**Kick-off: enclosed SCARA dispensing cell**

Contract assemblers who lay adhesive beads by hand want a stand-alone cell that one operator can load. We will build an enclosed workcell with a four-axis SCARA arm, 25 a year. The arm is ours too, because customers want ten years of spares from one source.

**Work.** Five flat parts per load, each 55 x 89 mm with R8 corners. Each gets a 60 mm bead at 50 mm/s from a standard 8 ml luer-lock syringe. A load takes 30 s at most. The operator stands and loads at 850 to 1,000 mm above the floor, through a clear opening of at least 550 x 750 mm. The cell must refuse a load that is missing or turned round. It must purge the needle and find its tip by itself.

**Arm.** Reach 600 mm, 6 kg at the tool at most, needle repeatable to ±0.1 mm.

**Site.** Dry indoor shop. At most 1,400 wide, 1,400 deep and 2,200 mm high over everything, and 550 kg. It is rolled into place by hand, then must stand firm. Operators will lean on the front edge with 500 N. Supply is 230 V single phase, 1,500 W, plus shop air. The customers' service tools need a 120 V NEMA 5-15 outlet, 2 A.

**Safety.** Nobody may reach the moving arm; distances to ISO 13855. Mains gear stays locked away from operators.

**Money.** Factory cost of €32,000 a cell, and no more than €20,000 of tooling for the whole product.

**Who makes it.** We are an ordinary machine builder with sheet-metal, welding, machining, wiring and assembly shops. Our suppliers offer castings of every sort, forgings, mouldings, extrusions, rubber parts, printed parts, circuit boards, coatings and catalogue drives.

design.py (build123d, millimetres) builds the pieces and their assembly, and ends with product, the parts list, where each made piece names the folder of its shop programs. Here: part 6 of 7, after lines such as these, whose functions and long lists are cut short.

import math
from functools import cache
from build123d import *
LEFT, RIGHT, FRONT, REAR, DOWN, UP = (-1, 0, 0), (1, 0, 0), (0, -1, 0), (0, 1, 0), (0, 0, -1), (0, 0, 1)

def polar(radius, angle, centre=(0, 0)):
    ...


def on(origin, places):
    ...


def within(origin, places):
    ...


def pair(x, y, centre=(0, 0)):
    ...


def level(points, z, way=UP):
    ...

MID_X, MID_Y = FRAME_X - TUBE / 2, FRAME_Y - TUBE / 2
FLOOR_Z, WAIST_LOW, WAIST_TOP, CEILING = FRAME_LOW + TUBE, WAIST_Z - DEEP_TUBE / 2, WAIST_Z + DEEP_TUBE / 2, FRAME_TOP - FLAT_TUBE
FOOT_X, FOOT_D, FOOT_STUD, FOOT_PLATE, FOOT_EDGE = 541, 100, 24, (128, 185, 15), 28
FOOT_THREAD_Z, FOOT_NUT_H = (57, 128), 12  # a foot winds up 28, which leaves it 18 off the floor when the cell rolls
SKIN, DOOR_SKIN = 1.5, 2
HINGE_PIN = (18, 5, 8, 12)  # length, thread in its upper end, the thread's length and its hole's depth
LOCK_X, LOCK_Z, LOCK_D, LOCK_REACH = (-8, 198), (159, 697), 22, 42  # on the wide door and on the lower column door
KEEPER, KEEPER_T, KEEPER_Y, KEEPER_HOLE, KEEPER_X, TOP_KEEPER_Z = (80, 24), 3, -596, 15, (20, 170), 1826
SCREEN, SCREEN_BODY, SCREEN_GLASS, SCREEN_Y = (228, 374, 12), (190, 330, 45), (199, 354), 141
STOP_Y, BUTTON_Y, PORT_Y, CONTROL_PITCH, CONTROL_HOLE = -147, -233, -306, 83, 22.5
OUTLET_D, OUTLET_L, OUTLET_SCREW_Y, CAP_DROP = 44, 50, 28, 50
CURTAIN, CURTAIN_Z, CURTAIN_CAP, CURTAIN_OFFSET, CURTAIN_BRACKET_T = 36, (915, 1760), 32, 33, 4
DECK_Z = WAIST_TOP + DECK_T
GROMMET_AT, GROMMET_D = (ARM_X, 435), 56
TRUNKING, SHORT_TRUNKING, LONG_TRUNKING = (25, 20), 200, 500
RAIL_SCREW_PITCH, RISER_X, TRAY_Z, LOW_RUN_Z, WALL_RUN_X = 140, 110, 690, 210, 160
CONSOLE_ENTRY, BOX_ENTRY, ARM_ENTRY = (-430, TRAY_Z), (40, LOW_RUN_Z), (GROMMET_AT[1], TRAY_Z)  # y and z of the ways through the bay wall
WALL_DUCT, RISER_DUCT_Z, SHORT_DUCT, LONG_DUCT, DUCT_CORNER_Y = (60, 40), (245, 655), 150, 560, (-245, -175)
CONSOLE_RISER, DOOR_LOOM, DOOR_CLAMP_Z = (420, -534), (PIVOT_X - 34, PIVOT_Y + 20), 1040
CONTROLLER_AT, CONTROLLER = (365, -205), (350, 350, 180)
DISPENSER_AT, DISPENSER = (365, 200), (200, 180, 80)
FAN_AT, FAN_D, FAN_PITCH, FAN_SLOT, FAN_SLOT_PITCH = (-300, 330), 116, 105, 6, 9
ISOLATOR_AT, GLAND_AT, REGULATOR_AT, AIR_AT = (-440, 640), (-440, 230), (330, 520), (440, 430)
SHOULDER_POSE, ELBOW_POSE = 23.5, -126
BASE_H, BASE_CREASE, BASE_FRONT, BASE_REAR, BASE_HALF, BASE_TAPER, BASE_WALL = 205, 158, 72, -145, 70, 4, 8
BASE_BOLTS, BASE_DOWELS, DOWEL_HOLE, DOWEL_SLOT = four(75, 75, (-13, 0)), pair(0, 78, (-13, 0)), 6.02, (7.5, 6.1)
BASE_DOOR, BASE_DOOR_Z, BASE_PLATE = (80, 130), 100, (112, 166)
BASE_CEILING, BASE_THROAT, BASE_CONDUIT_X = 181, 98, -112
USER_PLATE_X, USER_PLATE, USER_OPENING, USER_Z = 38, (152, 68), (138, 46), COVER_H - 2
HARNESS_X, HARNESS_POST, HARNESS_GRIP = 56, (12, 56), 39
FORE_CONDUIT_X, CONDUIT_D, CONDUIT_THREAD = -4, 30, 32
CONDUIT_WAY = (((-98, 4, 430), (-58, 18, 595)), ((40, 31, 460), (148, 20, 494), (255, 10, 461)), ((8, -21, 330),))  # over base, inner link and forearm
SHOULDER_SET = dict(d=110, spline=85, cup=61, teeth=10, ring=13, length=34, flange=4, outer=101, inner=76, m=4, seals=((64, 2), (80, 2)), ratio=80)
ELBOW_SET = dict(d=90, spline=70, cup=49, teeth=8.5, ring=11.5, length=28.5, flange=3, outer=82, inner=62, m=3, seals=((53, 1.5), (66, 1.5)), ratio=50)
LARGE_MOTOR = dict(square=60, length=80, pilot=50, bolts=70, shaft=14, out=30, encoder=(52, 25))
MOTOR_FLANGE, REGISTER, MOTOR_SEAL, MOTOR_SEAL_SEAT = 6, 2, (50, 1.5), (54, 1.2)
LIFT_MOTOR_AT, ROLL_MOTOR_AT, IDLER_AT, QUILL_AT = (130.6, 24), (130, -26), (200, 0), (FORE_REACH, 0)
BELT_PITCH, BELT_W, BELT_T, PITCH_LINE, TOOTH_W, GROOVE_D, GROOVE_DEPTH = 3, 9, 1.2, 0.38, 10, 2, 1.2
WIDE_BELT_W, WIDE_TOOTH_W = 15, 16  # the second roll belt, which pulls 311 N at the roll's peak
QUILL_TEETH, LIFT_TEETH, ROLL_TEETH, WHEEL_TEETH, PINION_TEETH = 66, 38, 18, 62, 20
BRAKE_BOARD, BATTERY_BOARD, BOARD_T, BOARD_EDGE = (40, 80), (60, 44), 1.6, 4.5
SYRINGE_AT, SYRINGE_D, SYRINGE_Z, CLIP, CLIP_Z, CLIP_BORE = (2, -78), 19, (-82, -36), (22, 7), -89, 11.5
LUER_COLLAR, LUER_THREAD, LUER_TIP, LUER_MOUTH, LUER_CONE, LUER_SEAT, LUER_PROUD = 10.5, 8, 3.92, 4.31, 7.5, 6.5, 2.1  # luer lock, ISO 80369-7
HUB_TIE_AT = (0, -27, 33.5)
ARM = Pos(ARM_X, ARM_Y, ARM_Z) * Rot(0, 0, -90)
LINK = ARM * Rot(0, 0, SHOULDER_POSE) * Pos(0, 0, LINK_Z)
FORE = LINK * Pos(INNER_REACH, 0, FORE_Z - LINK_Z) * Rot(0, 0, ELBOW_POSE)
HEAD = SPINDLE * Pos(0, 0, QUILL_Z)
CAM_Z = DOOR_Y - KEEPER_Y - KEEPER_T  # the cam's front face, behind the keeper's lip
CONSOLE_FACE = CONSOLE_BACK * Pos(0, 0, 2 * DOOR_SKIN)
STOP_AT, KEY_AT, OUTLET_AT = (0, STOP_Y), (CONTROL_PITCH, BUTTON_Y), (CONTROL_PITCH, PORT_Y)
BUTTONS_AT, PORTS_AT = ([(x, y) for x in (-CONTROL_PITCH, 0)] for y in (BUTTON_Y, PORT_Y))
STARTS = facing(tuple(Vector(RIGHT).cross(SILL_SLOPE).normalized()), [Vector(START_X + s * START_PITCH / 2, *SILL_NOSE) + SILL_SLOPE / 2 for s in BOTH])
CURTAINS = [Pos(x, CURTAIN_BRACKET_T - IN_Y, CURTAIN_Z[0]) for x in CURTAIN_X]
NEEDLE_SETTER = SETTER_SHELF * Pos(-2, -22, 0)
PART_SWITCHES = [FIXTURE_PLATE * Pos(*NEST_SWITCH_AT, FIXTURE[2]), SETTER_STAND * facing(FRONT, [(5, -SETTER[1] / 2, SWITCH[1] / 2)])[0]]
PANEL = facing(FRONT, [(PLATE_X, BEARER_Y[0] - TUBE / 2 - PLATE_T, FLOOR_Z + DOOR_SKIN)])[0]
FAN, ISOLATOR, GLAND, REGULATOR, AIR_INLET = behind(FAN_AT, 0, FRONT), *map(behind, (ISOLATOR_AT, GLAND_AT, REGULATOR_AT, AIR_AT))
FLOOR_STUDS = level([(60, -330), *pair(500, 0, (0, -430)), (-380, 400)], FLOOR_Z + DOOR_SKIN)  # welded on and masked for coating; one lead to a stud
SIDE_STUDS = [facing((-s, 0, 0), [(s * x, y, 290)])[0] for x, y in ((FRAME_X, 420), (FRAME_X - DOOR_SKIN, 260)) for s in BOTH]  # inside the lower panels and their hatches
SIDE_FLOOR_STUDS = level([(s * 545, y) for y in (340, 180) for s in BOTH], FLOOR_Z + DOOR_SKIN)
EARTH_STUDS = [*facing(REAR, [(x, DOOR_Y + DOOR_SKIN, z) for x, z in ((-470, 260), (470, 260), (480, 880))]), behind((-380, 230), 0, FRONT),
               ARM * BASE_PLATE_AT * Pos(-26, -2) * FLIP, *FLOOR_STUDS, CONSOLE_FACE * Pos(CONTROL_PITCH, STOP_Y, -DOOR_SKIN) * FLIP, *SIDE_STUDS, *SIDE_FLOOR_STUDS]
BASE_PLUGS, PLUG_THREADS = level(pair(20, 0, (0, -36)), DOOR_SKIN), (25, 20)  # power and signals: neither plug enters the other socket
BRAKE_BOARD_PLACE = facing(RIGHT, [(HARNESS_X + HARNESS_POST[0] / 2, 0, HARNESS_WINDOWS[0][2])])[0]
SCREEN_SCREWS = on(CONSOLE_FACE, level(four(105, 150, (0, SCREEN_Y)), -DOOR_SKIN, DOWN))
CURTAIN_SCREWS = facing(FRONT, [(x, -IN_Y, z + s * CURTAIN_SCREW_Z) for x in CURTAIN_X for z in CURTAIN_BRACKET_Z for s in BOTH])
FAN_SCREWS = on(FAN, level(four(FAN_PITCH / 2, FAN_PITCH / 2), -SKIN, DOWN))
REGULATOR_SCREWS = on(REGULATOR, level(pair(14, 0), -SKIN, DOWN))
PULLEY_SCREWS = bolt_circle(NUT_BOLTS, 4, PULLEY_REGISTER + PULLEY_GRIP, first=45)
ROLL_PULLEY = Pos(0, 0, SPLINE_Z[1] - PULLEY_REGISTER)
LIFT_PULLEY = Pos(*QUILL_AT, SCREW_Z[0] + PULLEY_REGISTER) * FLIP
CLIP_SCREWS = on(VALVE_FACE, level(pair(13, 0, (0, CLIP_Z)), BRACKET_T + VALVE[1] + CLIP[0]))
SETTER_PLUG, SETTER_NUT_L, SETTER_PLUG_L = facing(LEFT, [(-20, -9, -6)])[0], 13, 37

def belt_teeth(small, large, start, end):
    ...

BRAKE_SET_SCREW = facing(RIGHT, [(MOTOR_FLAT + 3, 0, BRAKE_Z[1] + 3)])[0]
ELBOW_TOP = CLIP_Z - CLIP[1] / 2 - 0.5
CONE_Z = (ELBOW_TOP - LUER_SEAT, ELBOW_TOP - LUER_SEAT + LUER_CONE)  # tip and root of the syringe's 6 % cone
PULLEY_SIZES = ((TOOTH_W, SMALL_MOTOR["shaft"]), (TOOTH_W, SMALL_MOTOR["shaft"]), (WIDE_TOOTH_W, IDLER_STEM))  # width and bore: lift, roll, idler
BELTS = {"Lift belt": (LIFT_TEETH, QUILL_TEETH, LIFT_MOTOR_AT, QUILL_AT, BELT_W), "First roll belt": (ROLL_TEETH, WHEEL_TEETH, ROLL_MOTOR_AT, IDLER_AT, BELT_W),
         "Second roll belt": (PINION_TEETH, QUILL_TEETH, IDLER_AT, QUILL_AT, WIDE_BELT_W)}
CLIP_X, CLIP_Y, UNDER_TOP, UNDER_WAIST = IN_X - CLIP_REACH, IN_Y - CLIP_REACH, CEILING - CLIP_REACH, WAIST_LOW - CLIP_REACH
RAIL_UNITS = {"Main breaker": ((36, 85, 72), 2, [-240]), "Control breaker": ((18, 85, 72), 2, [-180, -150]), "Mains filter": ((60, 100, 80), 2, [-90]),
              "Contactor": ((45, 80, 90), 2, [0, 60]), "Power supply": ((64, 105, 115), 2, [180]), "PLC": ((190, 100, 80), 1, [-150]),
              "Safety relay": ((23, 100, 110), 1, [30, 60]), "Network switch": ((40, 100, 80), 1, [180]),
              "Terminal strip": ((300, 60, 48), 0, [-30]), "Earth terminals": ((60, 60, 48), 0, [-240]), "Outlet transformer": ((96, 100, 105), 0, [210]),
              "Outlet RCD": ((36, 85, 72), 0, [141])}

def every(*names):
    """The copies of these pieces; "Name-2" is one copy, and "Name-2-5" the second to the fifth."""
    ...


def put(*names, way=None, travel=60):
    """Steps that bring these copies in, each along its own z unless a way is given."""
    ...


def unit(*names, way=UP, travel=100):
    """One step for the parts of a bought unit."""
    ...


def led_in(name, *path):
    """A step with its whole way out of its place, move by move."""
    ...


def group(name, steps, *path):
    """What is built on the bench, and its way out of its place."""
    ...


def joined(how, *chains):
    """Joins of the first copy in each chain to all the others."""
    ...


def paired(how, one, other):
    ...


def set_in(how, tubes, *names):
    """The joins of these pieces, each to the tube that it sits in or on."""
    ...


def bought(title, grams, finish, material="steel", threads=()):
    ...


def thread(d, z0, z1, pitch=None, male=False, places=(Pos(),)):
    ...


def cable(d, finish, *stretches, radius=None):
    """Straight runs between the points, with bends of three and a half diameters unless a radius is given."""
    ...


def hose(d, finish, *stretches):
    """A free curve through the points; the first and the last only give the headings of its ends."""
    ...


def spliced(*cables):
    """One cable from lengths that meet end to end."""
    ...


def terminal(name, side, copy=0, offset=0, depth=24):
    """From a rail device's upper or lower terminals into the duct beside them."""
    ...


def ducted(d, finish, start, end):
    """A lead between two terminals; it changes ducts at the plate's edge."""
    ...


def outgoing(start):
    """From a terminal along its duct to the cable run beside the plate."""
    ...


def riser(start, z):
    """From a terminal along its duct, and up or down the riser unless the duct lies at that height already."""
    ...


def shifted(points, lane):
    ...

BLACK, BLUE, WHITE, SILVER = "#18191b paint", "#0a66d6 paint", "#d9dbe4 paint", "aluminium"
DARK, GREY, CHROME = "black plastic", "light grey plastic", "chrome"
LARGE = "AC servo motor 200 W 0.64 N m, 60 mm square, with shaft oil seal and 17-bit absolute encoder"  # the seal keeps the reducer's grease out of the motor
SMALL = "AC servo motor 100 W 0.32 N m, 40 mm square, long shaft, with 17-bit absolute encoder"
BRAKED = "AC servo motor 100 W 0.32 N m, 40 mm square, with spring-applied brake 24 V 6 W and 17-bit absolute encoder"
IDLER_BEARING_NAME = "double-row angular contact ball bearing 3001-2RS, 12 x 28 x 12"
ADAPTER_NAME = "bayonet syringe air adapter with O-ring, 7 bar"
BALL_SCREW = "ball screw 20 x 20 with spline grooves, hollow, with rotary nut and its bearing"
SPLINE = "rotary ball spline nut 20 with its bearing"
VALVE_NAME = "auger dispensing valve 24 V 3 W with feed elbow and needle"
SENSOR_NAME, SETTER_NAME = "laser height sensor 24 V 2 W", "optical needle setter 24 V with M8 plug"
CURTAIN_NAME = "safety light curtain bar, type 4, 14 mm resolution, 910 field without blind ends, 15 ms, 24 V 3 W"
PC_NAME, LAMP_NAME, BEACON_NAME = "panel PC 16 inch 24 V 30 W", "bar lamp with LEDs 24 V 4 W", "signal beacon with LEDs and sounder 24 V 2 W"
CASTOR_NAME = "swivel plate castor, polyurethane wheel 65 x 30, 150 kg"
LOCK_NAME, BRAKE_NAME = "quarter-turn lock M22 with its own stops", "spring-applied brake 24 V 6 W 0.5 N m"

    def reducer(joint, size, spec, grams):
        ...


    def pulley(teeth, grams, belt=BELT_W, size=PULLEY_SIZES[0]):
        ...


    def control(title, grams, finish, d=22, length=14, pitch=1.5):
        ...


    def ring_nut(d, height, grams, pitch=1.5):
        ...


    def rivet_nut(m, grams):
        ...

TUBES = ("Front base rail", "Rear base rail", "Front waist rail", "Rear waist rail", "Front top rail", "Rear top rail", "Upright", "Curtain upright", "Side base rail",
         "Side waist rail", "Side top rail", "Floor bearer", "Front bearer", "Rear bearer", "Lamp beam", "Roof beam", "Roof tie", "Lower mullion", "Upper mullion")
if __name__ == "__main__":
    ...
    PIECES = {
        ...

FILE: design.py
        "Hinge pin": bought("parallel pin 8 m6 x 18 with M5 thread in one end", 5, "steel", threads=thread(HINGE_PIN[1], HINGE_PIN[0], HINGE_PIN[0] - HINGE_PIN[2])),
        "Pin washer": bought("large washer 5.3 x 15 x 1.2", 1.5, "zinc steel"), "Door stop pin": {"bought": "ISO2338 8x18"}, "Base dowel": {"bought": "ISO2338 6x20"}, "Hub dowel": {"bought": "ISO2338 4x12"},
        "Nut plate dowel": {"bought": "ISO2338 4x16"}, "Pedestal dowel": {"bought": "ISO2338 8x24"}, "Fixture dowel": {"bought": "ISO2338 8x60"}, "Nest pin": bought("bullet-nosed locating pin 8 m6 x 38 with collar, hardened", 15, "steel"),
        "Hinge washer": {"bought": "NYLON M8"}, "Base washer": {"bought": "ISO7089 M8"}, "Foot nut": {"bought": "ISO4035 M24"},
        "Cam screw": {"bought": "ISO4017 M5x10"}, "Cam washer": bought("large washer 5.3 x 15 x 1.2", 1.5, "zinc steel"), "Idler washer": {"bought": "ISO7089 M5"},
        "Earth stud": bought("flanged earthing weld stud M8 x 16 with nut", 14, "zinc steel"),
        "Board standoff": {"bought": "STANDOFF M3x10"},
        **{f"{name} nut": {"bought": f"CLINCH M{m}"} for name, m in (("Floor", 5), ("Keeper", 6), ("Hatch", 4), ("Header", 4), ("Window", 4), ("Console", 4), ("Outlet", 3), ("Rail", 4), ("User plate", 3))},
        "Large rivet nut": rivet_nut(6, 3), "Small rivet nut": rivet_nut(5, 2), "Motor seal": {"bought": "ORING {}x{}".format(*MOTOR_SEAL), "material": "rubber NBR"},
        "Bearing outer ring": bought(IDLER_BEARING_NAME, 20, "steel"), "Bearing inner ring": bought(IDLER_BEARING_NAME, 12, "steel"),
        "Idler circlip": {**bought("internal circlip DIN 472 28 x 1.2", 1.8, "blackened steel", "spring steel"), "flexible": True},
        "Generator washer": bought("large washer 5.5 x 18 x 2", 4, "zinc steel"),
        "Door buffer": bought("rubber door buffer 16 x 22.5 with M6 stud", 9, "black rubber", "rubber NR", thread(6, 0, -8, male=True)),
        "Door magnet": bought("pot magnet 16 x 22, 25 N, with M6 stud", 32, "nickel", threads=thread(6, 0, -8, male=True)),
        "Foot": bought("levelling foot 100 with M24 stud", 1200, CHROME, threads=thread(FOOT_STUD, *FOOT_THREAD_Z, male=True)),
        "Castor": bought(CASTOR_NAME, 380, "zinc steel"), "Castor wheel": bought(CASTOR_NAME, 140, "#1c5fb0 plastic", "plastic"),
        "Lock body": bought(LOCK_NAME, 35, DARK, "zinc", thread(LOCK_D, 0, -20, 1.5, True)),
        "Lock barrel": bought(LOCK_NAME, 30, DARK, "zinc", thread(5, CAM_Z - KEEPER_T + 0.2, CAM_Z + 8)),
        "Ring nut": ring_nut(22, 5, 10), "Large ring nut": ring_nut(30, 6, 18), "Gland nut": ring_nut(20, 5, 7), "Plug nut": ring_nut(25, 5, 11),
        "Conduit nut": ring_nut(CONDUIT_THREAD, 6, 20), "Small nut": ring_nut(12, 4, 3, 1),
        "Panel PC": bought(PC_NAME, 3200, DARK, "aluminium", thread(4, -DOOR_SKIN, -10, places=within(CONSOLE_FACE * Pos(0, SCREEN_Y), SCREEN_SCREWS))),
        "Screen glass": bought(PC_NAME, 180, "#a9c6ee plastic", "glass"),
        "Stop disc": bought("emergency stop collar 68", 8, "#f2b705 plastic", "plastic"),
        "Emergency stop": control("emergency stop head 40, twist to release", 35, "#d01830 plastic", length=16),
        "Push button": control("lit push button head 22", 15, "#f5c842 plastic"),
        "Key switch": control("key selector head 22 with key", 45, CHROME),
        "Isolator": control("lockable isolator handle 22", 70, "#d01830 plastic"),
        "Isolator body": bought("contact block for isolator, two poles, 250 V 20 A", 90, DARK, "plastic", thread(22, 0, 14, 1.5)),
        "Contact block": bought("contact block with lamp holder, two poles, 24 V 2 A", 45, DARK, "plastic", thread(22, 0, 14, 1.5)),
        "Service port": control("panel service port 22, RJ45 or USB", 25, CHROME, length=24),
        "Port cap": bought("sealing cap for service port", 4, DARK, "rubber"), "Hanging cap": bought("sealing cap with strap for service port", 5, DARK, "rubber"),
        "Door cable clamp": bought("adhesive stand-off cable clamp 18", 8, DARK, "PA6"), "Frame cable clamp": bought("adhesive flat cable clamp 70", 8, DARK, "PA6"),
        "Wall cable clamp": bought("adhesive stand-off cable clamp 44", 8, DARK, "PA6"), "Cable clip": bought("adhesive cable clip 12", 2, DARK, "PA6"),
        **{f"{name} duct": bought(f"adhesive-backed slotted wiring duct 60 x 40 x {length}", round(length / 3), GREY, "PVC")
           for name, length in (("Riser", RISER_DUCT_Z[1] - RISER_DUCT_Z[0]), ("Short", SHORT_DUCT), ("Long", LONG_DUCT))},
        **{f"{name} trunking": bought(f"adhesive-backed lidded trunking 25 x 20 x {length}", round(length / 8), GREY, "PVC") for name, length in (("Short", SHORT_TRUNKING), ("Long", LONG_TRUNKING))},
        "Outlet": bought("flanged service outlet NEMA 5-15R 125 V with closed rear shell", 70, DARK, "plastic"),
        "Outlet transformer": bought("rail control transformer 230 V to 120 V 250 VA, secondary earthed and fused 2 A", 3800, "dark grey plastic"),
        "Outlet RCD": bought("residual-current breaker, two poles, 120 V 6 A, trips at 10 mA", 220, GREY, "plastic"),
        "Start button": control("lit touch button 50, 24 V 1 W", 80, "#dfe6ff plastic", 30, 20),
        "Light curtain": bought(CURTAIN_NAME, 1200, "#f0b000 paint", "aluminium", thread(4, -CURTAIN_BRACKET_T, -CURTAIN_BRACKET_T - 9, places=within(CURTAINS[0], CURTAIN_SCREWS[:4]))),
        "Curtain cap": bought(CURTAIN_NAME, 30, DARK, "plastic"),
        "Lamp holder": bought(LAMP_NAME, 90, DARK, "aluminium"), "Lamp tube": bought(LAMP_NAME, 60, "white plastic", "plastic"), "Lamp clip": bought(LAMP_NAME, 10, SILVER, "aluminium"),
        "Lamp connector": bought("M12 plug and socket 24 V 4 A in an adhesive holder", 30, "nickel", "brass"),
        "Beacon light": control(BEACON_NAME, 110, "#fff2ec plastic", 30, 18), "Beacon sounder": bought(BEACON_NAME, 90, DARK, "plastic"),
        "Junction box": bought("boxed terminal block 24 V 4 A", 350, "#8f8d90 plastic", "plastic"),
        "Guard switch": bought("coded guard switch 24 V", 300, "dark grey plastic", "plastic"),
        "Guard magnet": bought("coded magnet with brass inserts", 20, "dark grey plastic", "brass", thread(4, 0, 6, places=level(pair(18, 0), 0))),
        "Rail": bought("top-hat rail 35 x 7.5 x 590", 200, "zinc steel"), "Duct": bought("slotted wiring duct 40 x 60 x 590", 200, GREY, "PVC"),
        "Main breaker": bought("residual-current breaker 230 V 16 A", 230, GREY, "plastic"), "Control breaker": bought("circuit breaker 230 V 6 A", 120, GREY, "plastic"),
        "Mains filter": bought("mains filter 230 V 16 A", 600, SILVER), "Contactor": bought("safety contactor 18 A with auxiliary contacts, coil 24 V", 480, GREY, "plastic"),
        "Power supply": bought("rail power supply 230 V to 24 V 10 A", 1000, SILVER), "PLC": bought("PLC 24 V with 24 inputs and 16 outputs", 700, "dark grey plastic", "plastic"),
        "Safety relay": bought("safety relay 24 V, two channels, with instant and delayed contacts", 200, "#f2b705 plastic", "plastic"), "Network switch": bought("Ethernet switch 24 V 3 W", 300, "dark grey plastic", "plastic"),
        "Terminal strip": bought("terminal block of 48 double-deck terminals 24 A, eight of them with 2 A fuses", 420, GREY, "plastic"), "Earth terminals": bought("row of 10 earth terminals", 140, "#7fb430 plastic", "plastic"),
        "Robot controller": bought("robot controller with four servo drivers and safety board (safe stop, speed and zones), 230 V 1100 W, logic on 24 V", 7500, "#c9cbd0 paint"),
        "Dispense controller": bought("dispense controller 24 V 20 W with air valve that vents when off", 1800, "#c9cbd0 paint"),
        "Fan": bought("filter fan 120 with inner guard, 24 V 4 W", 260, DARK, "plastic", thread(4, -SKIN, -SKIN - 12, places=within(FAN, FAN_SCREWS))),
        "Regulator": bought("air filter-regulator 0 to 3 bar, relieving, with hand dump valve", 420, "#c9cbd0 paint", "aluminium", thread(4, -SKIN, -SKIN - 10, places=within(REGULATOR, REGULATOR_SCREWS))),
        "Mains gland": control("cable gland M20", 12, DARK, 20, 11), "Conduit fitting": control("swivel conduit fitting M32", 30, DARK, CONDUIT_THREAD, 11),
        **{name: bought(f"push-in bulkhead fitting M12 for {d} mm tube", 14, "nickel", "brass", thread(12, 0, -11, 1, True)) for name, d in (("Air fitting", 4), ("Inlet fitting", 6))},
        "Arm plug": control("bulkhead power socket M25 with keyed angle plug, 16 poles, 400 V 10 A", 90, "dark grey plastic", PLUG_THREADS[0], 16),
        "Signal plug": control("bulkhead signal socket M20 with keyed angle plug, 26 poles, 60 V 2 A", 60, "dark grey plastic", PLUG_THREADS[1], 16),
        "Arm lamp": control("panel lamp 24 V 0.3 W", 6, "#f5c842 plastic", 12, 16, 1), "Release button": control("push button 24 V 1 A", 6, DARK, 12, 16, 1),
        "Grommet": bought("cable grommet 56", 20, "black rubber", "rubber"), "Loom mount": bought("adhesive cable mount 22 with its tie", 3, DARK, "PA6"),
        "Wall grommet": bought("cable grommet 56 with sealing membrane", 15, "black rubber", "rubber"), "Purge cup": bought("throw-away mixing cup 150 ml", 6, "white plastic", "PP"),
        "Cable tie": bought("cable tie 8 wide", 1, DARK, "PA6"), "Hub tie": bought("double-loop cable tie", 2, DARK, "PA6"), "Conduit tie": bought("double-loop cable tie 4.8 wide for 30 and 10", 3, DARK, "PA6"),
        "Part switch": bought("optical proximity switch with background suppression, 24 V", 15, DARK, "plastic"),
        "Setter plug nut": bought(SETTER_NAME, 3, "nickel", "brass"),
        "Needle setter": bought(SETTER_NAME, 60, DARK, "plastic", thread(3, 0, -9, places=level(pair(30, 0), 0))),
        "Light barrier": bought("diffuse laser light barrier with background suppression, range 20 to 100, 24 V", 15, "#3a1014 plastic", "plastic", thread(3, 0, -9, places=level(pair(0, 5), 0))),
        "Large stator": bought(LARGE, 660, "black paint"), "Large encoder": bought(LARGE, 70, DARK, "plastic"),
        "Large rotor": bought(LARGE, 270, "steel", threads=thread(5, LARGE_MOTOR["out"], LARGE_MOTOR["out"] - 12)),
        "Small stator": bought(SMALL, 330, "black paint"), "Small rotor": bought(SMALL, 120, "steel"), "Small encoder": bought(SMALL, 50, DARK, "plastic"),
        "Roll stator": bought(BRAKED, 330, "black paint"), "Roll rotor": bought(BRAKED, 130, "steel"), "Roll brake": bought(BRAKED, 190, "black paint"), "Roll encoder": bought(BRAKED, 50, DARK, "plastic"),
        **reducer("Shoulder", 25, SHOULDER_SET, (200, 360, 420, 210, 120)),
        **reducer("Elbow", 20, ELBOW_SET, (120, 210, 260, 120, 80)),
        "Lift pulley": pulley(LIFT_TEETH, 32), "Roll pulley": pulley(ROLL_TEETH, 8), "Idler pulley": pulley(PINION_TEETH, 12, WIDE_BELT_W, PULLEY_SIZES[2]),
        **{name: bought(f"timing belt GT3 {BELT_PITCH * belt_teeth(*belt[:4])}-3MGT-{belt[4]}", 8, "black rubber", "rubber CR") for name, belt in BELTS.items()},
        "Brake": bought(BRAKE_NAME, 100, "blackened steel"), "Brake disc": bought(BRAKE_NAME, 20, "steel", threads=thread(3, 0.5, -2.5, places=[BRAKE_SET_SCREW])),
        "Spline nut ring": bought(SPLINE, 330, "steel"), "Screw nut ring": bought(BALL_SCREW, 390, "steel"), "Quill": bought(BALL_SCREW, 520, CHROME),
        "Spline nut": bought(SPLINE, 400, "steel", threads=thread(3, -7, -16, places=on(ROLL_PULLEY, PULLEY_SCREWS))),
        "Screw nut": bought(BALL_SCREW, 330, "steel", threads=thread(3, -7, -16, places=within(Pos(*QUILL_AT), on(LIFT_PULLEY, PULLEY_SCREWS)))),
        "Valve": bought(VALVE_NAME, 90, "#1c3f86 paint", "aluminium", thread(3, -CLIP[0], -CLIP[0] - 10, places=CLIP_SCREWS)),
        "Valve motor": bought(VALVE_NAME, 140, "stainless steel"), "Needle": bought(VALVE_NAME, 2, "stainless steel"),
        "Feed elbow": bought(VALVE_NAME, 3, DARK, "plastic", thread(LUER_THREAD, 0, -LUER_SEAT, 2.5, True, level([SYRINGE_AT], ELBOW_TOP))),
        "Syringe": bought("dispensing syringe 8 ml, luer lock, filled", 18, "#b9bcc0 plastic", "PP", thread(LUER_THREAD, CONE_Z[0] + LUER_PROUD, ELBOW_TOP, 2.5)),
        "Syringe cap": bought(ADAPTER_NAME, 10, "#1c4fa6 plastic", "acetal (POM)"), "Cap seal": bought(ADAPTER_NAME, 0.1, "black rubber", "rubber NBR"),
        "Height sensor": bought(SENSOR_NAME, 190, DARK, "aluminium", thread(3, 0, -9, places=level(pair(22, 12), 0))),
        "Sensor lamp": bought(SENSOR_NAME, 1, "#35e070 plastic", "plastic"), "Sensor window": bought(SENSOR_NAME, 6, "#a88a20 plastic", "plastic"),
    }

    SHOULDER_UNIT = ("Shoulder circular spline", "Shoulder inner race", "Shoulder outer race", "Shoulder flexspline", "Shoulder wave generator")
    ELBOW_UNIT = ("Elbow circular spline", "Elbow inner race", "Elbow outer race", "Elbow flexspline", "Elbow wave generator")
    BODIES = {
        "frame": every("Front base rail"),
        "wide door": every("Wide door", "Hinge lug-1-2", "Lock body-1-2", "Ring nut-1-2", "Earth stud-1"),
        "lower lock": every("Lock barrel-1", "Lock cam-1", "Cam washer-1", "Cam screw-1"),
        "upper lock": every("Lock barrel-2", "Lock cam-2", "Cam washer-2", "Cam screw-2"),
        "lower column lock": every("Lock barrel-3", "Lock cam-3", "Cam washer-3", "Cam screw-3"),
        "upper column lock": every("Lock barrel-4", "Lock cam-4", "Cam washer-4", "Cam screw-4"),
        "lower door": every("Lower door", "Hinge lug-3-4", "Grip-1", "Grip screw-1-2", "Earth stud-2", "Lock body-3-4", "Ring nut-5-6"),
        "upper door": every("Upper door", "Hinge lug-5-6", "Grip-2", "Grip screw-3-4", "Console frame", "Console plate", "Console screw", "Panel PC", "Screen glass", "Screen screw", "Stop disc",
                            "Emergency stop", "Push button", "Key switch", "Contact block", "Service port", "Ring nut-3-4", "Port cap", "Hanging cap", "Outlet", "Outlet screw",
                            "Legend plate", "Earth stud-3", "Earth stud-10", "Door cable clamp", "Console nut", "Outlet nut"),
        "shoulder rotor": every("Large rotor-1", "Shoulder wave generator", "Generator washer-1", "Generator screw-1"),
        "inner link": every("Inner link", "Link cap", "Cap screw", "Stop bolt-3-5", "Shoulder outer race", "Shoulder flexspline", "Shoulder flange seal", "Shoulder screw",
                            "Elbow outer race", "Elbow flexspline", "Elbow flange seal", "Elbow screw", "Conduit tie-3"),
        "elbow rotor": every("Large rotor-2", "Elbow wave generator", "Generator washer-2", "Generator screw-2"),
        "forearm": every("Forearm", "Stop bolt-6", "Elbow circular spline", "Elbow inner race", "Elbow spline seal", "Elbow spline screw", "Large stator-2", "Large encoder-2",
                         "Large motor screw-5-8", "Small stator", "Small encoder", "Small motor screw", "Lift plate", "Roll plate", "Lift plate screw", "Roll plate screw", "Brake",
                         "Brake spacer", "Brake screw", "Idler housing", "Idler screw", "Bearing outer ring", "Idler circlip", *BELTS, "Spline nut ring", "Spline ring screw", "Screw nut ring",
                         "Screw ring screw", "Nut plate", "Nut plate dowel", "Nut plate screw", "Brake board", "Board screw-5-8", "Belt cover", "Belt cover screw", "Forearm cover", "Cover screw",
                         "User plate nut", "User plate", "User plate screw", "Arm lamp", "Release button", "Air fitting-1-2", "Small nut-1-4", "Conduit fitting-2", "Conduit nut", "Loom mount",
                         "Cable tie", "Motor seal-2", "Roll stator", "Roll brake", "Roll encoder", "Idler washer", "Harness post", "Harness foot screw", "Harness top screw"),
        "lift rotor": every("Small rotor-1", "Lift pulley", "Pulley set screw-1-2", "Brake disc", "Brake set screw"),
        "roll rotor": every("Roll rotor", "Pulley spacer", "Roll pulley", "Pulley set screw-3-4"),
        "idler": every("Idler wheel", "Idler pulley", "Pulley set screw-5-6", "Bearing inner ring"),
        "screw nut": every("Screw nut", "Quill pulley-2", "Quill pulley screw-5-8", "Stop sleeve", "Sleeve set screw"),
        "roll": every("Spline nut", "Quill pulley-1", "Quill pulley screw-1-4"),
        "quill": every("Quill", "Collar", "Collar screw", "Tool hub", "Hub clamp screw", "Hub set screw", "Head plate", "Hub screw", "Valve bracket", "Valve bracket screw", "Valve",
                       "Valve motor", "Needle", "Feed elbow", "Valve screw", "Syringe clip", "Clip screw", "Syringe", "Syringe cap", "Sensor arm", "Sensor arm screw", "Sensor block",
                       "Sensor block screw", "Sensor bracket", "Sensor bracket screw", "Height sensor", "Sensor lamp", "Sensor window", "Sensor screw", "Hub tie", "Hub dowel", "Cap seal"),
    }

    RAILS = {"front": ("Front base rail", "Front waist rail", "Front top rail"), "rear": ("Rear base rail", "Rear waist rail", "Rear top rail")}
    LEFT_RAILS, RIGHT_RAILS = ([f"Side {rail} rail-{k}" for rail in ("base", "waist", "top")] for k in (1, 2))
    JOINS = [
        # MIG fillets on the frame, stitches on its sheets, TIG on doors and sill.
        *joined("weld", ("Curtain upright-1", *RAILS["front"], *LEFT_RAILS), ("Upright-1", *RAILS["rear"], *LEFT_RAILS), ("Upright-2", *RAILS["front"], *RIGHT_RAILS, "Column wall"),
                ("Upright-3", *RAILS["rear"], *RIGHT_RAILS), ("Floor bearer-1", "Side base rail"),
                ("Side base rail-1", "Foot plate-1-2"), ("Side base rail-2", "Foot plate-3-4"), ("Front bearer-1", "Side waist rail"), ("Rear bearer-1", "Side waist rail"),
                ("Lamp beam-1", "Side top rail", "Roof tie"), ("Roof beam-1", "Side top rail", "Roof tie"), ("Floor pan-1", "Front base rail", "Rear base rail", "Side base rail"),
                ("Front base rail-1", "Foot plate-1", "Foot plate-3", "Lower mullion", "Hinge arm-1", "Hinge arm-3", "Keeper-1", "Keeper-5"), ("Rear base rail-1", "Foot plate-2", "Foot plate-4"),
                ("Front waist rail-1", "Lower mullion", "Upper mullion", "Hinge arm-2", "Hinge arm-4-5", "Keeper-2-4"), ("Front top rail-1", "Upper mullion", "Hinge arm-6", "Keeper-6"),
                ("Upper mullion-1", "Column wall"), ("Pedestal column-1", "Pedestal foot", "Pedestal top"), ("Sill-1", "Sill cheek"),
                ("Wide door-1", "Hinge lug-1-2", "Earth stud-1"), ("Lower door-1", "Hinge lug-3-4", "Earth stud-2"), ("Upper door-1", "Hinge lug-5-6", "Earth stud-3"),
                ("Console plate-1", "Earth stud-10"), ("Rear lower panel-1", "Earth stud-4"), ("Base plate-1", "Earth stud-5"), ("Floor pan-1", "Earth stud-6-9", "Earth stud-15-18"),
                ("Bay wall-1", "Floor pan", "Lower mullion", "Front waist rail", "Front bearer", "Rear bearer", "Rear waist rail", "Cable tray")),
        *paired("weld", "Lower side panel", "Earth stud-11-12"), *paired("weld", "Lower hatch", "Earth stud-13-14"),
        *set_in("crimp", TUBES, "Large rivet nut", "Small rivet nut"), *set_in("glue", TUBES, "Cable clip"),
        *paired("press", "Hinge pin", "Hinge arm"), *paired("press", "Door stop pin", "Hinge arm"), *paired("press", "Keeper nut", "Keeper"),
        *joined("press", ("Fixture plate-1", "Nest pin"), ("Pedestal top-1", "Base dowel"), ("Idler housing-1", "Bearing outer ring"), ("Idler wheel-1", "Bearing inner ring"),
                ("Deck-1", "Grommet", "Pedestal dowel", "Fixture dowel"), ("Bay wall-1", "Wall grommet"), ("Head plate-1", "Hub dowel"), ("Forearm-1", "Nut plate dowel"), ("User plate-1", "User plate nut"),
                ("Service port-2", "Port cap"), ("Service port-1", "Hanging cap"), ("Base plate-1", "Board standoff"), ("Floor pan-1", "Floor nut"),
                ("Header-1", "Header nut"), ("Window frame-1", "Window nut"), ("Upper door-1", "Console nut"), ("Console plate-1", "Outlet nut"), ("Electrical plate-1", "Rail nut"),
                *[(hatch, f"Hatch nut-{12 * k + 1}-{12 * k + 12}") for k, hatch in enumerate(every("Lower hatch", "Upper hatch"))]),
        *joined("tie", ("Tool hub-1", "Hub tie")), *joined("snap", ("Idler housing-1", "Idler circlip")),
        *joined("clamp", ("Quill-1", "Collar", "Tool hub")),
        *joined("press", ("Syringe-1", "Cap seal", "Feed elbow")),  # the O-ring in the barrel, and the luer cone that its lock thread draws in
        *[[copy, f"Rail-{rail + 1}", "snap"] for name, (_, rail, _) in RAIL_UNITS.items() for copy in every(name)],
        *joined("glue", ("Console plate-1", "Legend plate"), ("Forearm cover-1", "Loom mount"), ("Panel PC-1", "Screen glass"), ("Upper door-1", "Door cable clamp"),
                ("Front waist rail-1", "Frame cable clamp"), ("Rear top rail-1", "Lamp connector"),
                ("Bay wall-1", "Riser duct", "Short duct", "Long duct", "Wall cable clamp"), ("Deck-1", "Long trunking", "Short trunking")),
        *joined("glue", ("Lamp holder-1", "Lamp tube", "Lamp clip"), ("Beacon light-1", "Beacon sounder"),  # each sold as one unit, with its maker's own fixing
                ("Light curtain-1", "Curtain cap-1-2"), ("Light curtain-2", "Curtain cap-3-4")),
        *joined("rests", ("Pallet-1", "Nest"), ("Purge cup-1", "Purge bin")),
    ]

    HANG = ((0, 0, 9), (0, -200, 0))
    ORDER = [
        *put("Front base rail"), *put("Curtain upright", way=LEFT), *put("Upright-2", way=RIGHT), *put("Side base rail", "Upright-1", "Upright-3", "Rear base rail", way=REAR, travel=100),
        *put("Floor bearer"), *put("Foot plate", way=DOWN), *group("floor", put("Floor pan", "Floor nut", "Earth stud-6-9", "Earth stud-15-18"), (0, 0, 1800)),
        *group("bay wall", [*put("Bay wall"), *put("Cable tray-1", way=RIGHT), *put("Cable tray-2", way=LEFT)], (0, 0, 1800)),
        *put("Lower mullion", "Front waist rail", "Rear waist rail", "Side waist rail", travel=1800),
        *put("Front bearer", "Rear bearer", "Upper mullion", "Front top rail", "Rear top rail", "Side top rail", "Lamp beam", "Roof beam", "Roof tie", travel=1200),
        *put("Column wall", "Hinge arm", "Keeper", way=FRONT, travel=150),
        *put("Large rivet nut", "Small rivet nut-1-8", "Small rivet nut-11-18", "Keeper nut", travel=20), *put("Small rivet nut-9-10", travel=150),
        *put("Wall grommet", "Riser duct", "Short duct", "Long duct", "Wall cable clamp", travel=20), *[step for clip in every("Cable clip") for step in put(clip, travel=20)],
        *put("Hinge pin", "Door stop pin", "Hinge washer", travel=25), *put("Door buffer", "Door magnet", "Frame cable clamp", "Foot nut"), *put("Foot", way=DOWN, travel=160),
        *[step for k in range(1, 5) for step in unit(f"Castor-{k}", f"Castor wheel-{k}", way=DOWN)], *put("Castor screw", travel=100),
        *group("electrics", [*put("Electrical plate", "Rail nut", "Rail", "Duct", "Rail screw", travel=80), *put(*RAIL_UNITS, travel=80)], (0, -40, 0), (0, 0, 740), (0, 950, 0)),
        *put("Plate screw", "Plate foot screw"), *led_in("Robot controller", (0, 0, 25), (0, -600, 0)), *put("Dispense controller", way=REAR, travel=500), *put("Controller screw"),
        *led_in("Deck", (0, 0, 5), (0, 1150, 0)), *put("Deck screw", "Grommet", "Pedestal dowel", "Fixture dowel", "Long trunking", "Short trunking"),
        *group("pedestal", put("Pedestal foot", "Pedestal column", "Pedestal top", "Base dowel"), (0, 0, 20), (0, 500, 0)), *put("Pedestal screw"),
        *put("Fixture post"), *group("fixture", put("Fixture plate", "Nest pin"), (0, 0, 80)), *put("Fixture screw", "Nest", "Nest screw", "Part switch-1", "Switch screw-1-2", travel=80),
        *put("Setter post", travel=80),
        *group("setter", put("Setter stand", "Part switch-2", "Switch screw-3-4"), (0, 0, 100)), *put("Setter screw", travel=100),
        *group("shelf", [*put("Setter shelf"), *unit("Needle setter", "Setter plug nut", way=DOWN, travel=60), *put("Sensor fixing screw-1-2")], (0, 0, 60)), *put("Shelf screw"),
        *group("purge stand", [*put("Purge stand"), *put("Light barrier", way=DOWN, travel=20), *put("Sensor fixing screw-3-4")], (0, 0, 160)),
        *put("Purge bin", "Stand screw", "Purge cup", "Pallet", travel=130),
        *group("arm", [
            *put("Base", "Stop bolt-1-2", "Conduit fitting-1"),
            *group("shoulder drive", [*put("Motor flange", "Shoulder spline seal"), *unit(*SHOULDER_UNIT), *put("Shoulder spline screw"), *put("Motor seal-1", way=DOWN),
                                      *unit("Large stator-1", "Large rotor-1", "Large encoder-1", way=DOWN), *put("Large motor screw-1-4", travel=130),
                                      *put("Generator washer-1", "Generator screw-1", "Shoulder flange seal")], (0, 0, 160)),
            *put("Flange screw"),
            *group("base plate", [*put("Base plate", "Earth stud-5", "Board standoff", "Arm plug", "Plug nut", "Signal plug", "Gland nut-2", "Air fitting-3", "Small nut-5", "Battery board", "Board screw-1-4")], (0, 100, 0)),
            *put("Base plate screw"),
            *group("inner link", put("Inner link", "Stop bolt-3-5"), (0, 0, 80)), *put("Shoulder screw", "Link cap", "Cap screw"),
            *group("forearm", [
                *put("Forearm", "Nut plate dowel", "Stop bolt-6", "Elbow spline seal"), *unit(*ELBOW_UNIT, way=DOWN), *put("Elbow spline screw"), *put("Motor seal-2", way=UP),
                *unit("Large stator-2", "Large rotor-2", "Large encoder-2"), *put("Large motor screw-5-8", travel=130), *put("Generator washer-2", "Generator screw-2", "Elbow flange seal"),
                *unit("Spline nut ring", "Spline nut", way=DOWN), *put("Spline ring screw", "Quill pulley-1", "Quill pulley screw-1-4"),
                *group("idler housing", [*put("Idler housing"), *unit("Bearing outer ring", "Bearing inner ring", way=DOWN), *put("Idler circlip", way=DOWN)], (0, 0, 70)),
                *put("Idler washer", "Idler screw"), *put("Idler wheel", way=DOWN, travel=80), *put("Idler pulley"), *put("Pulley set screw-5-6", travel=20),
                {"put": every("Second roll belt"), "in_place": "wound"},
                *group("roll motor", [*put("Roll plate"), *unit("Roll stator", "Roll rotor", "Roll brake", "Roll encoder"), *put("Small motor screw-3-4", travel=150),
                                      *put("Pulley spacer", "Roll pulley", way=DOWN), *put("Pulley set screw-3-4", travel=20)], (0, 0, 100)),
                *put("Roll plate screw"), {"put": every("First roll belt"), "in_place": "wound"},
                *group("lift motor", [*put("Lift plate"), *unit("Small stator-1", "Small rotor-1", "Small encoder-1"), *put("Small motor screw-1-2", travel=110),
                                      *put("Lift pulley", way=DOWN), *put("Pulley set screw-1-2", travel=10), {"put": every("Lift belt"), "in_place": "wound"},
                                      *put("Brake spacer", way=DOWN), *unit("Brake", "Brake disc", way=DOWN), *put("Brake screw"), *put("Brake set screw", travel=10)], (0, 0, 150)),
                *group("ball screw", [*put("Nut plate"), *unit("Screw nut ring", "Screw nut", "Quill", travel=250), *put("Screw ring screw"), *put("Quill pulley-2", "Quill pulley screw-5-8", travel=220),
                                      *put("Stop sleeve", travel=250), *put("Sleeve set screw", travel=10)], (0, 0, 260)),
                *put("Nut plate screw", "Lift plate screw"),  # the lift belt is tensioned last, against the dowelled plate
                *group("harness post", put("Harness post", "Brake board", "Board screw-5-8"), (0, 0, 200)), *put("Harness foot screw"),
                *put("Belt cover", way=DOWN, travel=160), *put("Belt cover screw", "Collar-2"), *put("Collar-1", way=DOWN, travel=80), *put("Collar screw", travel=30),
            ], (0, 0, 60)),
            *put("Elbow screw"),
            *group("user plate", put("User plate", "User plate nut", "Conduit fitting-2", "Conduit nut", "Arm lamp", "Release button", "Air fitting-1-2", "Small nut-1-4"), (0, 0, 60)),
            *put("Harness top screw"),  # every lead is plugged in now, with the cover still up the conduit
            *group("cover", put("Forearm cover", "Loom mount"), (0, 0, 330)), *put("Cover screw", travel=170), *put("User plate screw"),
            *group("head", [*put("Head plate", "Hub dowel", "Tool hub", "Hub screw"),
                            *group("sensor", [*put("Sensor block"), *put("Sensor bracket", way=RIGHT), *put("Sensor bracket screw"), *unit("Height sensor", "Sensor lamp", "Sensor window", way=RIGHT),
                                              *put("Sensor screw"), *put("Sensor arm", way=LEFT), *put("Sensor block screw")], (0, 0, -60)),
                            *put("Sensor arm screw", "Valve bracket", "Valve bracket screw"), *unit("Valve", "Valve motor", "Needle", "Feed elbow", way=FRONT), *put("Valve screw"),
                            *put("Syringe clip", way=FRONT), *put("Clip screw", "Syringe"),
                            {**unit("Syringe cap", "Cap seal")[0], "turn": {"at": list((HEAD * Pos(*SYRINGE_AT)).position), "axis": list(UP), "angle": 90}}], (0, 0, -80)),
            *put("Hub clamp screw", "Hub set screw", travel=25),
        ], (0, 0, 30), (0, 900, 0)),
        *[step for k, (_, side) in enumerate(BASE_BOLTS, 1) for step in led_in(f"Base washer-{k}", (0, 0, 5), (12 * side, 0, 0))], *put("Base bolt", travel=35),
        {"put": every("Cable tie", "Conduit tie", "Hub tie"), "in_place": "tied"},
        *group("left curtain", [*unit("Light curtain-1", "Curtain cap-1-2"), *put("Curtain bracket-1", "Curtain bracket-3", way=FRONT), *put("Curtain screw-1-4")], (0, 10, 0), (90, 0, 0), (0, -400, 0)),
        *group("right curtain", [*unit("Light curtain-2", "Curtain cap-3-4"), *put("Curtain bracket-2", "Curtain bracket-4", way=FRONT), *put("Curtain screw-5-8")], (0, 100, 0)),
        *put("Bracket fixing screw"), *unit("Lamp holder", "Lamp tube", "Lamp clip", way=DOWN), *put("Junction box", "Guard switch", way=DOWN, travel=30), *put("Ceiling screw", "Lamp connector", travel=80),
        *put("Left post-1", "Right post-2", way=LEFT), *put("Right post-1", "Left post-2", way=RIGHT), *put("Post screw", travel=20),
        *group("header", [*put("Header"), *put("Header nut", travel=10)], (0, -160, 0)), *put("Header screw", travel=15), *put("Guard bar", "Guard screw", "Guard hanger screw"),
        *group("roof", [*put("Roof"), *unit("Beacon light", "Beacon sounder"), *put("Large ring nut-3")], (0, 0, 100)), *put("Roof screw"),
        *group("wide door", [*put("Wide door"), *put("Hinge lug-1-2", "Earth stud-1", way=REAR, travel=100), *unit("Lock body-1", "Lock barrel-1", way=FRONT), *unit("Lock body-2", "Lock barrel-2", way=FRONT),
                             *put("Ring nut-1-2")], *HANG),
        *[step for k, rise in ((1, 150), (2, -150)) for name in ("Lock cam", "Cam washer", "Cam screw") for step in led_in(f"{name}-{k}", (0, 20, 0), (0, 0, rise), (0, 180, 0), (-900, 0, 0))],
        *group("lower door", [*put("Lower door"), *put("Hinge lug-3-4", "Earth stud-2", way=REAR, travel=100), *put("Grip-1", way=FRONT), *put("Grip screw-1-2"),
                              *unit("Lock body-3", "Lock barrel-3", way=FRONT), *unit("Lock body-4", "Lock barrel-4", way=FRONT), *put("Ring nut-5-6")], *HANG),
        *[step for name in ("Pin washer-1", "Pin screw-1") for step in led_in(name, (0, 0, 60), (0, 165, 0), (900, 0, 0))],  # by the side that is still open
        *[step for k, rise in ((3, 150), (4, -150)) for name in ("Lock cam", "Cam washer", "Cam screw") for step in led_in(f"{name}-{k}", (0, 20, 0), (0, 0, rise), (0, 150, 0), (900, 0, 0))],
        *group("sill", [*put("Sill"), *put("Sill cheek", way=DOWN, travel=120), *put("Start button"), *put("Large ring nut-1-2", travel=25)], (0, 0, 2), (0, -200, 0)), *put("Sill screw"),
        *group("upper door", [*put("Upper door"), *put("Hinge lug-5-6", "Earth stud-3", "Console nut", "Door cable clamp", way=REAR, travel=100), *put("Grip-2", way=FRONT),
                              *put("Grip screw-3-4", "Console frame", "Console plate", "Earth stud-10", "Outlet nut", "Console screw"),
                              *unit("Panel PC", "Screen glass", way=FRONT), *put("Screen screw", "Stop disc", "Emergency stop", "Push button", "Key switch", "Contact block", "Service port",
                                                                                 "Ring nut-3-4", "Port cap", "Hanging cap", "Outlet", "Outlet screw", "Legend plate")], *HANG),
        *put("Pin washer-2", "Pin screw-2"),
        *[step for k, side in ((1, LEFT), (2, RIGHT)) for height, first in (("Lower", 12 * k - 11), ("Upper", 12 * k + 13)) for step in group(f"{height} side {k}", [
            *put(f"{height} side panel-{k}"), *put(f"{height} hatch-{k}", way=tuple(-Vector(side))), *put(f"Earth stud-{10 + k}", f"Earth stud-{12 + k}") * (height == "Lower"),
            *put(f"Hatch nut-{first}-{first + 11}", f"Hatch screw-{first}-{first + 11}")], tuple(Vector(side) * 60))],
        *put("Panel screw"),
        *group("rear lower", [*put("Rear lower panel", "Earth stud-4", "Fan", "Regulator", "Accessory screw", "Isolator", "Isolator body", "Mains gland", "Gland nut-1", "Inlet fitting", "Small nut-6")], (0, 150, 0)),
        *group("rear upper", put("Rear upper panel", "Window", "Window frame", "Window nut", "Window screw", "Guard magnet", "Guard magnet screw"), (0, 100, 0)), *put("Rear screw"),
    ]

    # Supply rails
    #   230 V 16 A from the site: gland, isolator, main breaker, filter. Two safety contactors in series pass it to the controller's drivers (5 A, 12 A peak).
    #     The controller's settings hold its draw to 1000 W.
    #   230 V 6 A, twice: one control breaker for the 24 V supply, one for the transformer that gives the service outlet 120 V 2 A.
    #   120 V 2 A: the transformer's secondary is earthed at the transformer, and both its poles pass the outlet's own residual-current breaker.
    #   Earth: from the gland straight to the earth terminals, and from them to the frame; a lead to each door, the console plate, the rear panel, both lower side panels,
    #     their hatches and the arm's base; a core in each motor cable.
    #   24 V 10 A from the rail supply, through fused terminals: controller's logic, PLC, safety relays, switch, panel PC, fan, lamp, beacon, sensors (6 A in all).
    #   Safe 24 V 1.5 A, through an auxiliary contact of each contactor in series: both brakes and the dispense controller.
    # Motors: the controller's four drivers (shoulder and elbow 1.6 A, 4.8 A peak; lift and roll 0.9 A, 2.7 A peak), by the power cable (0.75 mm2) to the arm plug.
    # Encoders: the controller's four serial inputs, by the signal cable to the signal plug; the battery board keeps their turn counts.
    # Brakes of lift and roll (0.25 A each): safe 24 V and the controller's brake signal, by the signal cable to the brake board. Permanent 24 V reaches them only through the release button.
    # Emergency stop, and the guard switch on the rear panel: first safety relay. Its instant contacts make the controller brake the arm; 0.1 s later it drops both contactors,
    #   so that drivers, brakes and dispenser lose their power, the brakes fall in and the syringe is vented.
    # Light curtain and start buttons: second safety relay, to the safeguard input of the controller's safety board, which halts the arm. No door opens on the arm's room.
    # The safety board holds the head to 250 mm/s, with 6 kg to 200, and all of the arm 100 behind the beams and 50 off the walls; beyond either it stops the arm.
    #   ISO 13855, 14 mm beams: curtain 15 ms, relay 10, board 10, braking with 6 kg 15; at 2000 mm/s that is 100. Over the pockets the syringe stays 111 behind the beams.
    #   Sill and header reach through the plane of the beams, so no gap round the field is as wide as 14.
    # Push buttons, key switch, part switches, needle setter, light barrier: PLC inputs. Beacon, lamp and fan: PLC outputs.
    #   The light barrier needs no reflector: after a purge the arm holds the needle 60 before its lens, and it sees the needle and a drop that hangs on it.
    # Valve motor and height sensor: the dispense controller, by the loom. The robot controller triggers it.
    #   Before the first bead the sensor looks into all five pockets; an empty one refuses the load.
    # Air: site, regulator, dispense controller's valve, the arm's own tube, syringe; the auger meters the fluid to the needle. Hoses stand among the cables
    LEAD_BLACK, LEAD_GREY, LEAD_BLUE, LEAD_EARTH, AIR_TUBE = "black rubber", "#77797d plastic", "#1b3fa0 plastic", "#7fb430 plastic", "#2a96f0 plastic"
    FIXED = ("frame", Pos())

    LEAD_Y, RUN_Z = PANEL.position.Y - 24, DECK_Z + 12
    CONTROLLER_BACK, DISPENSER_FRONT = CONTROLLER_AT[1] + CONTROLLER[1] / 2, DISPENSER_AT[1] - DISPENSER[1] / 2
    DISPENSER_TOP, ON_FLOOR = FLOOR_Z + DOOR_SKIN + DISPENSER[2], FLOOR_Z + DOOR_SKIN + 2.5

    def strip(k):
        """The k-th lead from the double-deck terminals."""
        return terminal("Terminal strip", -1, offset=30 * (k % 9 - 4), depth=18 + 6 * ((k + k // 9) % 3))

    def to_console(d, finish, start, lane, at, back):
        """Through the bay wall, up between door and frame, along the door's hinge line, and into the back of a control."""
        x, y, z = CONSOLE_RISER[0] + lane, CONSOLE_ENTRY[0] + lane % 12 - 3, TRAY_Z + 0.7 * lane
        return cable(d, finish, *riser(start, z), (*FIXED, (RISER_X, y, z), (x, y, z), (x, CONSOLE_RISER[1], z), (x, CONSOLE_RISER[1], 850 + lane), (*DOOR_LOOM, 900 + 2 * lane)),
                     ("upper door", Pos(), (*DOOR_LOOM, DOOR_CLAMP_Z - 10), (*DOOR_LOOM, 1150 + 3 * lane)), ("upper door", CONSOLE_FACE, (*at, -75), (*at, -back)))

    def to_front(d, start, *points):
        """Along the bay wall to the front."""
        return cable(d, LEAD_BLACK, *riser(start, TRAY_Z), (*FIXED, (RISER_X, CONSOLE_ENTRY[0], TRAY_Z), *points))

    def through_deck(d, start, lane, *points):
        """Along the bay wall and the tray to the grommet, and on from above it."""
        x, y, z = GROMMET_AT[0] + lane[0], GROMMET_AT[1] + lane[1], TRAY_Z + lane[0]
        return cable(d, LEAD_BLACK, *riser(start, z), (*FIXED, (RISER_X, y, z), (x, y, z), (x, y, RUN_Z), *points))

    def on_deck(lane, *points):
        return [(x + lane, y, RUN_Z) for x, y in points]

    def to_box(d, finish, start, k, x, end=CONTROLLER_BACK):
        """Down the riser and through the bay wall, as the k-th lead."""
        y, z = polar(14, 51 * k, BOX_ENTRY)
        return cable(d, finish, *riser(start, z), (*FIXED, (RISER_X, y, z), (x, y, z), (x, end, z)))

    def to_grommet(lane, z, at, rise=0):
        """Up the bay wall from z, through it, and along the tray to a place under the deck's grommet."""
        y = ARM_ENTRY[0] + lane
        return (WALL_RUN_X, y, z), (WALL_RUN_X, y, TRAY_Z + rise), (-110, y, TRAY_Z), (*at, TRAY_Z)

    def arch(lane):
        """The conduit's curve from the base's fitting to the forearm's."""
        x, y = lane
        return [("frame", ARM, *shifted([(BASE_CONDUIT_X, 0, BASE_H - 5), (BASE_CONDUIT_X, 0, BASE_H + 30), *CONDUIT_WAY[0]], (x, y, 0))),
                ("inner link", LINK, *shifted(CONDUIT_WAY[1], (0, y, -x))),
                ("forearm", FORE, *shifted([*CONDUIT_WAY[2], (FORE_CONDUIT_X, 0, USER_Z + 30), (FORE_CONDUIT_X, 0, USER_Z - 3)], (*polar(math.hypot(x, y), math.degrees(math.atan2(y, -x)) - ELBOW_POSE), 0)))]

    def up_the_arm(d, finish, k, start, *points):
        """From the base plate through the conduit, and on inside the forearm."""
        lane = polar(8, 45 * k)
        way = arch(lane)
        top, (x, y, _) = way[0][3], way[2][3]
        return spliced(cable(d, finish, ("frame", ARM, start, (-88, start[1], start[2]), (*top[:2], 150), top)), hose(d, finish, *way),
                       cable(d, finish, ("forearm", FORE, way[2][3], (x, y, points[0][2]), *points)))

    def plugged(at, out):
        """A plug of the brake board, and a point before it."""
        return [tuple((BRAKE_BOARD_PLACE * Pos(*at, z)).position) for z in (BOARD_T, out)]

    def past_post(y, z):
        """Through the harness post's upper window."""
        return [(HARNESS_X + x, y, z) for x in (-14, 14)]

    POWER_PLUG, SIGNAL_PLUG, AIR_PORT = (BASE_REAR + 14, 20, BASE_DOOR_Z - 36), (BASE_REAR + 14, -20, BASE_DOOR_Z - 36), (BASE_REAR + 9, -26, BASE_DOOR_Z - 2)
    SETTER_Y, SWITCH_Y = (NEEDLE_SETTER * SETTER_PLUG).position.Y, PART_SWITCHES[1].position.Y - 6
    LOOM_FOOT, LOOM_END = (GROMMET_AT[0] - 12, GROMMET_AT[1] + 10, DECK_Z + 40), (-8, *HUB_TIE_AT[1:])
    LOOM_LOOP = ((22, -75, 25), (50, -66, -10), (74, -58, -28), (90, -50, -4), (68, -40, 26), (30, *HUB_TIE_AT[1:]), HUB_TIE_AT, LOOM_END)  # pays out for the stroke and the roll
    CABLES = [
        # mains
        cable(10, LEAD_BLACK, (*FIXED, (GLAND_AT[0], 600, GLAND_AT[1]), (GLAND_AT[0], 440, GLAND_AT[1]), (GLAND_AT[0], 440, 480), (ISOLATOR_AT[0], 498, 560), (ISOLATOR_AT[0], 498, ISOLATOR_AT[1] - 20))),
        cable(7, LEAD_BLACK, (*FIXED, (ISOLATOR_AT[0], 498, ISOLATOR_AT[1] + 20), (ISOLATOR_AT[0], 498, 707), (ISOLATOR_AT[0], 400, UNDER_WAIST), (-MID_X, 400, UNDER_WAIST),
                                  (-MID_X, -140, UNDER_WAIST), (-MID_X, LEAD_Y, 707)),
              ("frame", PANEL, *terminal("Main breaker", 1)[::-1])),
        ducted(6, LEAD_BLACK, terminal("Main breaker", -1), terminal("Mains filter", -1)),
        ducted(6, LEAD_BLACK, terminal("Mains filter", 1), terminal("Contactor", 1)),
        ducted(6, LEAD_BLACK, terminal("Contactor", -1), terminal("Contactor", -1, 1)),
        to_box(7, LEAD_BLACK, terminal("Contactor", 1, 1), 0, 230),
        *[ducted(5, LEAD_BLACK, terminal("Mains filter", 1, depth=34 + 8 * k), terminal("Control breaker", 1, k, depth=34 + 8 * k)) for k in (0, 1)],
        ducted(5, LEAD_BLACK, terminal("Control breaker", -1, depth=36), terminal("Power supply", -1, depth=36)),
        ducted(5, LEAD_BLACK, terminal("Control breaker", -1, 1, depth=44), terminal("Outlet transformer", 1, depth=44)),
        ducted(5, LEAD_BLACK, terminal("Outlet transformer", -1, depth=44), terminal("Outlet RCD", -1, offset=9, depth=44)),
        to_console(6, LEAD_BLACK, terminal("Outlet RCD", 1, offset=9, depth=36), 24, OUTLET_AT, OUTLET_L),
        cable(4, LEAD_EARTH, ("frame", GLAND, (0, 0, -11), (0, 0, -50)), (*FIXED, (-585, 400, ON_FLOOR), (-585, LEAD_Y + 60, ON_FLOOR), (-585, LEAD_Y, 202)),
              ("frame", PANEL, *terminal("Earth terminals", -1, offset=-4)[::-1])),
        cable(4, LEAD_EARTH, ("frame", EARTH_STUDS[3], (0, 0, 16), (0, 0, 120)), ("frame", FLOOR_STUDS[3], (0, 0, 16))),
        cable(4, LEAD_EARTH, ("frame", PANEL, *terminal("Earth terminals", -1, offset=4)), (*FIXED, (RISER_X - 20, LEAD_Y, 202), (RISER_X - 20, -270, 202)), ("frame", FLOOR_STUDS[0], (0, 0, 38), (0, 0, 16))),
        *[hose(4, LEAD_EARTH, ("frame", floor, (0, 0, 0), (0, 0, 16), (0, -15, 100), (0, -70, 150)), (door, stud, (0, 0, 60), (0, 0, 16), (0, 0, 0)))
          for door, floor, stud in zip(("wide door", "lower door"), FLOOR_STUDS[1:], EARTH_STUDS)],
        *[hose(4, LEAD_EARTH, ("frame", floor, (0, 0, 0), (0, 0, 16), (0, 0, 80)), (*FIXED, (0.93 * floor.position.X, stud.position.Y - 45, 320)), ("frame", stud, (0, 0, 70), (0, 0, 16), (0, 0, 0)))
          for floor, stud in zip(SIDE_FLOOR_STUDS, SIDE_STUDS)],  # slack enough to reach the nut with the panel off
        to_console(4, LEAD_EARTH, terminal("Earth terminals", 1), -24, tuple((CONSOLE_FACE.inverse() * EARTH_STUDS[2]).position)[:2], 22),
        to_console(4, LEAD_EARTH, terminal("Earth terminals", 1, depth=31), -30, (CONTROL_PITCH, STOP_Y), DOOR_SKIN + 16),
        ducted(4, LEAD_EARTH, terminal("Earth terminals", 1, depth=17), terminal("Mains filter", -1, depth=17)),
        ducted(4, LEAD_EARTH, terminal("Earth terminals", -1, depth=31), terminal("Outlet transformer", -1, depth=31)),
        # 24 V and signals on the plate
        ducted(5, LEAD_BLUE, terminal("Power supply", 1), terminal("Terminal strip", 1, offset=120)),
        ducted(6, LEAD_BLUE, terminal("Terminal strip", 1, offset=-60), terminal("PLC", -1)),
        *[ducted(4, LEAD_BLUE, terminal("Terminal strip", 1, offset=30 * k, depth=18 + 12 * k), terminal("Safety relay", -1, k, depth=18 + 12 * k)) for k in (0, 1)],
        *[ducted(4, LEAD_BLUE, terminal("Safety relay", 1, depth=50 - 6 * k), terminal("Contactor", -1, k, depth=50 - 6 * k)) for k in (0, 1)],
        ducted(4, LEAD_BLUE, terminal("Terminal strip", 1, offset=90), terminal("Network switch", -1)),
        ducted(5, LEAD_GREY, terminal("PLC", 1, offset=30, depth=52), terminal("Network switch", 1, depth=52)),
        to_box(5, LEAD_GREY, terminal("Network switch", 1, depth=30), 1, 255), to_box(5, LEAD_BLUE, strip(14), 2, 280),
        *[to_box(5, LEAD_GREY, terminal("Safety relay", 1, k, depth=30 + 8 * k), 3 + k, 305 + 25 * k) for k in (0, 1)],
        cable(5, LEAD_GREY, (*FIXED, (420, CONTROLLER_BACK, LOW_RUN_Z), (420, DISPENSER_FRONT, LOW_RUN_Z))),
        cable(4, LEAD_BLACK, outgoing(strip(1)), (*FIXED, (RISER_X, 0, 202), (RISER_X, 100, ON_FLOOR), (RISER_X, 498, ON_FLOOR), (FAN_AT[0], 498, ON_FLOOR), (FAN_AT[0], 498, FAN_AT[1] - 60))),
        # safe 24 V: through both contactors to the brakes' supply in the controller, and to the dispense controller
        ducted(4, LEAD_BLUE, strip(0), terminal("Contactor", -1, offset=-4, depth=18)),
        ducted(4, LEAD_BLUE, terminal("Contactor", 1, depth=50), terminal("Contactor", 1, 1, depth=50)),
        to_box(4, LEAD_BLUE, terminal("Contactor", -1, 1, offset=4, depth=18), 5, 355),
        to_box(4, LEAD_BLUE, terminal("Contactor", -1, 1, offset=4, depth=32), 6, 380, DISPENSER_FRONT),
        # console
        to_console(5, LEAD_BLACK, terminal("Safety relay", -1, depth=44), -18, STOP_AT, 46),
        *[to_console(4, LEAD_GREY, strip(2 + k), 6 * k - 12, at, 46) for k, at in enumerate((*BUTTONS_AT, KEY_AT))],
        to_console(5, LEAD_BLUE, strip(5), 6, (40, SCREEN_Y - 120), SCREEN_BODY[2]),
        to_console(5, LEAD_GREY, terminal("Network switch", -1, depth=40), 12, (0, SCREEN_Y - 120), SCREEN_BODY[2]),
        to_console(5, LEAD_GREY, terminal("Network switch", -1, depth=50), 18, PORTS_AT[0], 24),
        cable(4, LEAD_BLACK, ("upper door", CONSOLE_FACE, (*PORTS_AT[1], -24), (*PORTS_AT[1], -62), (-60, SCREEN_Y - 120, -62), (-60, SCREEN_Y - 120, -SCREEN_BODY[2]))),
        # sill, curtain, deck and roof
        *[to_front(3, strip(6 + k), (60, -450, TRAY_Z), (20, 6 * k - 3 - MID_Y, UNDER_WAIST), (p.position.X, 6 * k - 3 - MID_Y, UNDER_WAIST), (p.position.X, -534, UNDER_WAIST),
                   (p.position.X, -534, (p * Pos(0, 0, -32.8)).position.Z), tuple((p * Pos(0, 0, -20)).position)) for k, p in enumerate(STARTS)],
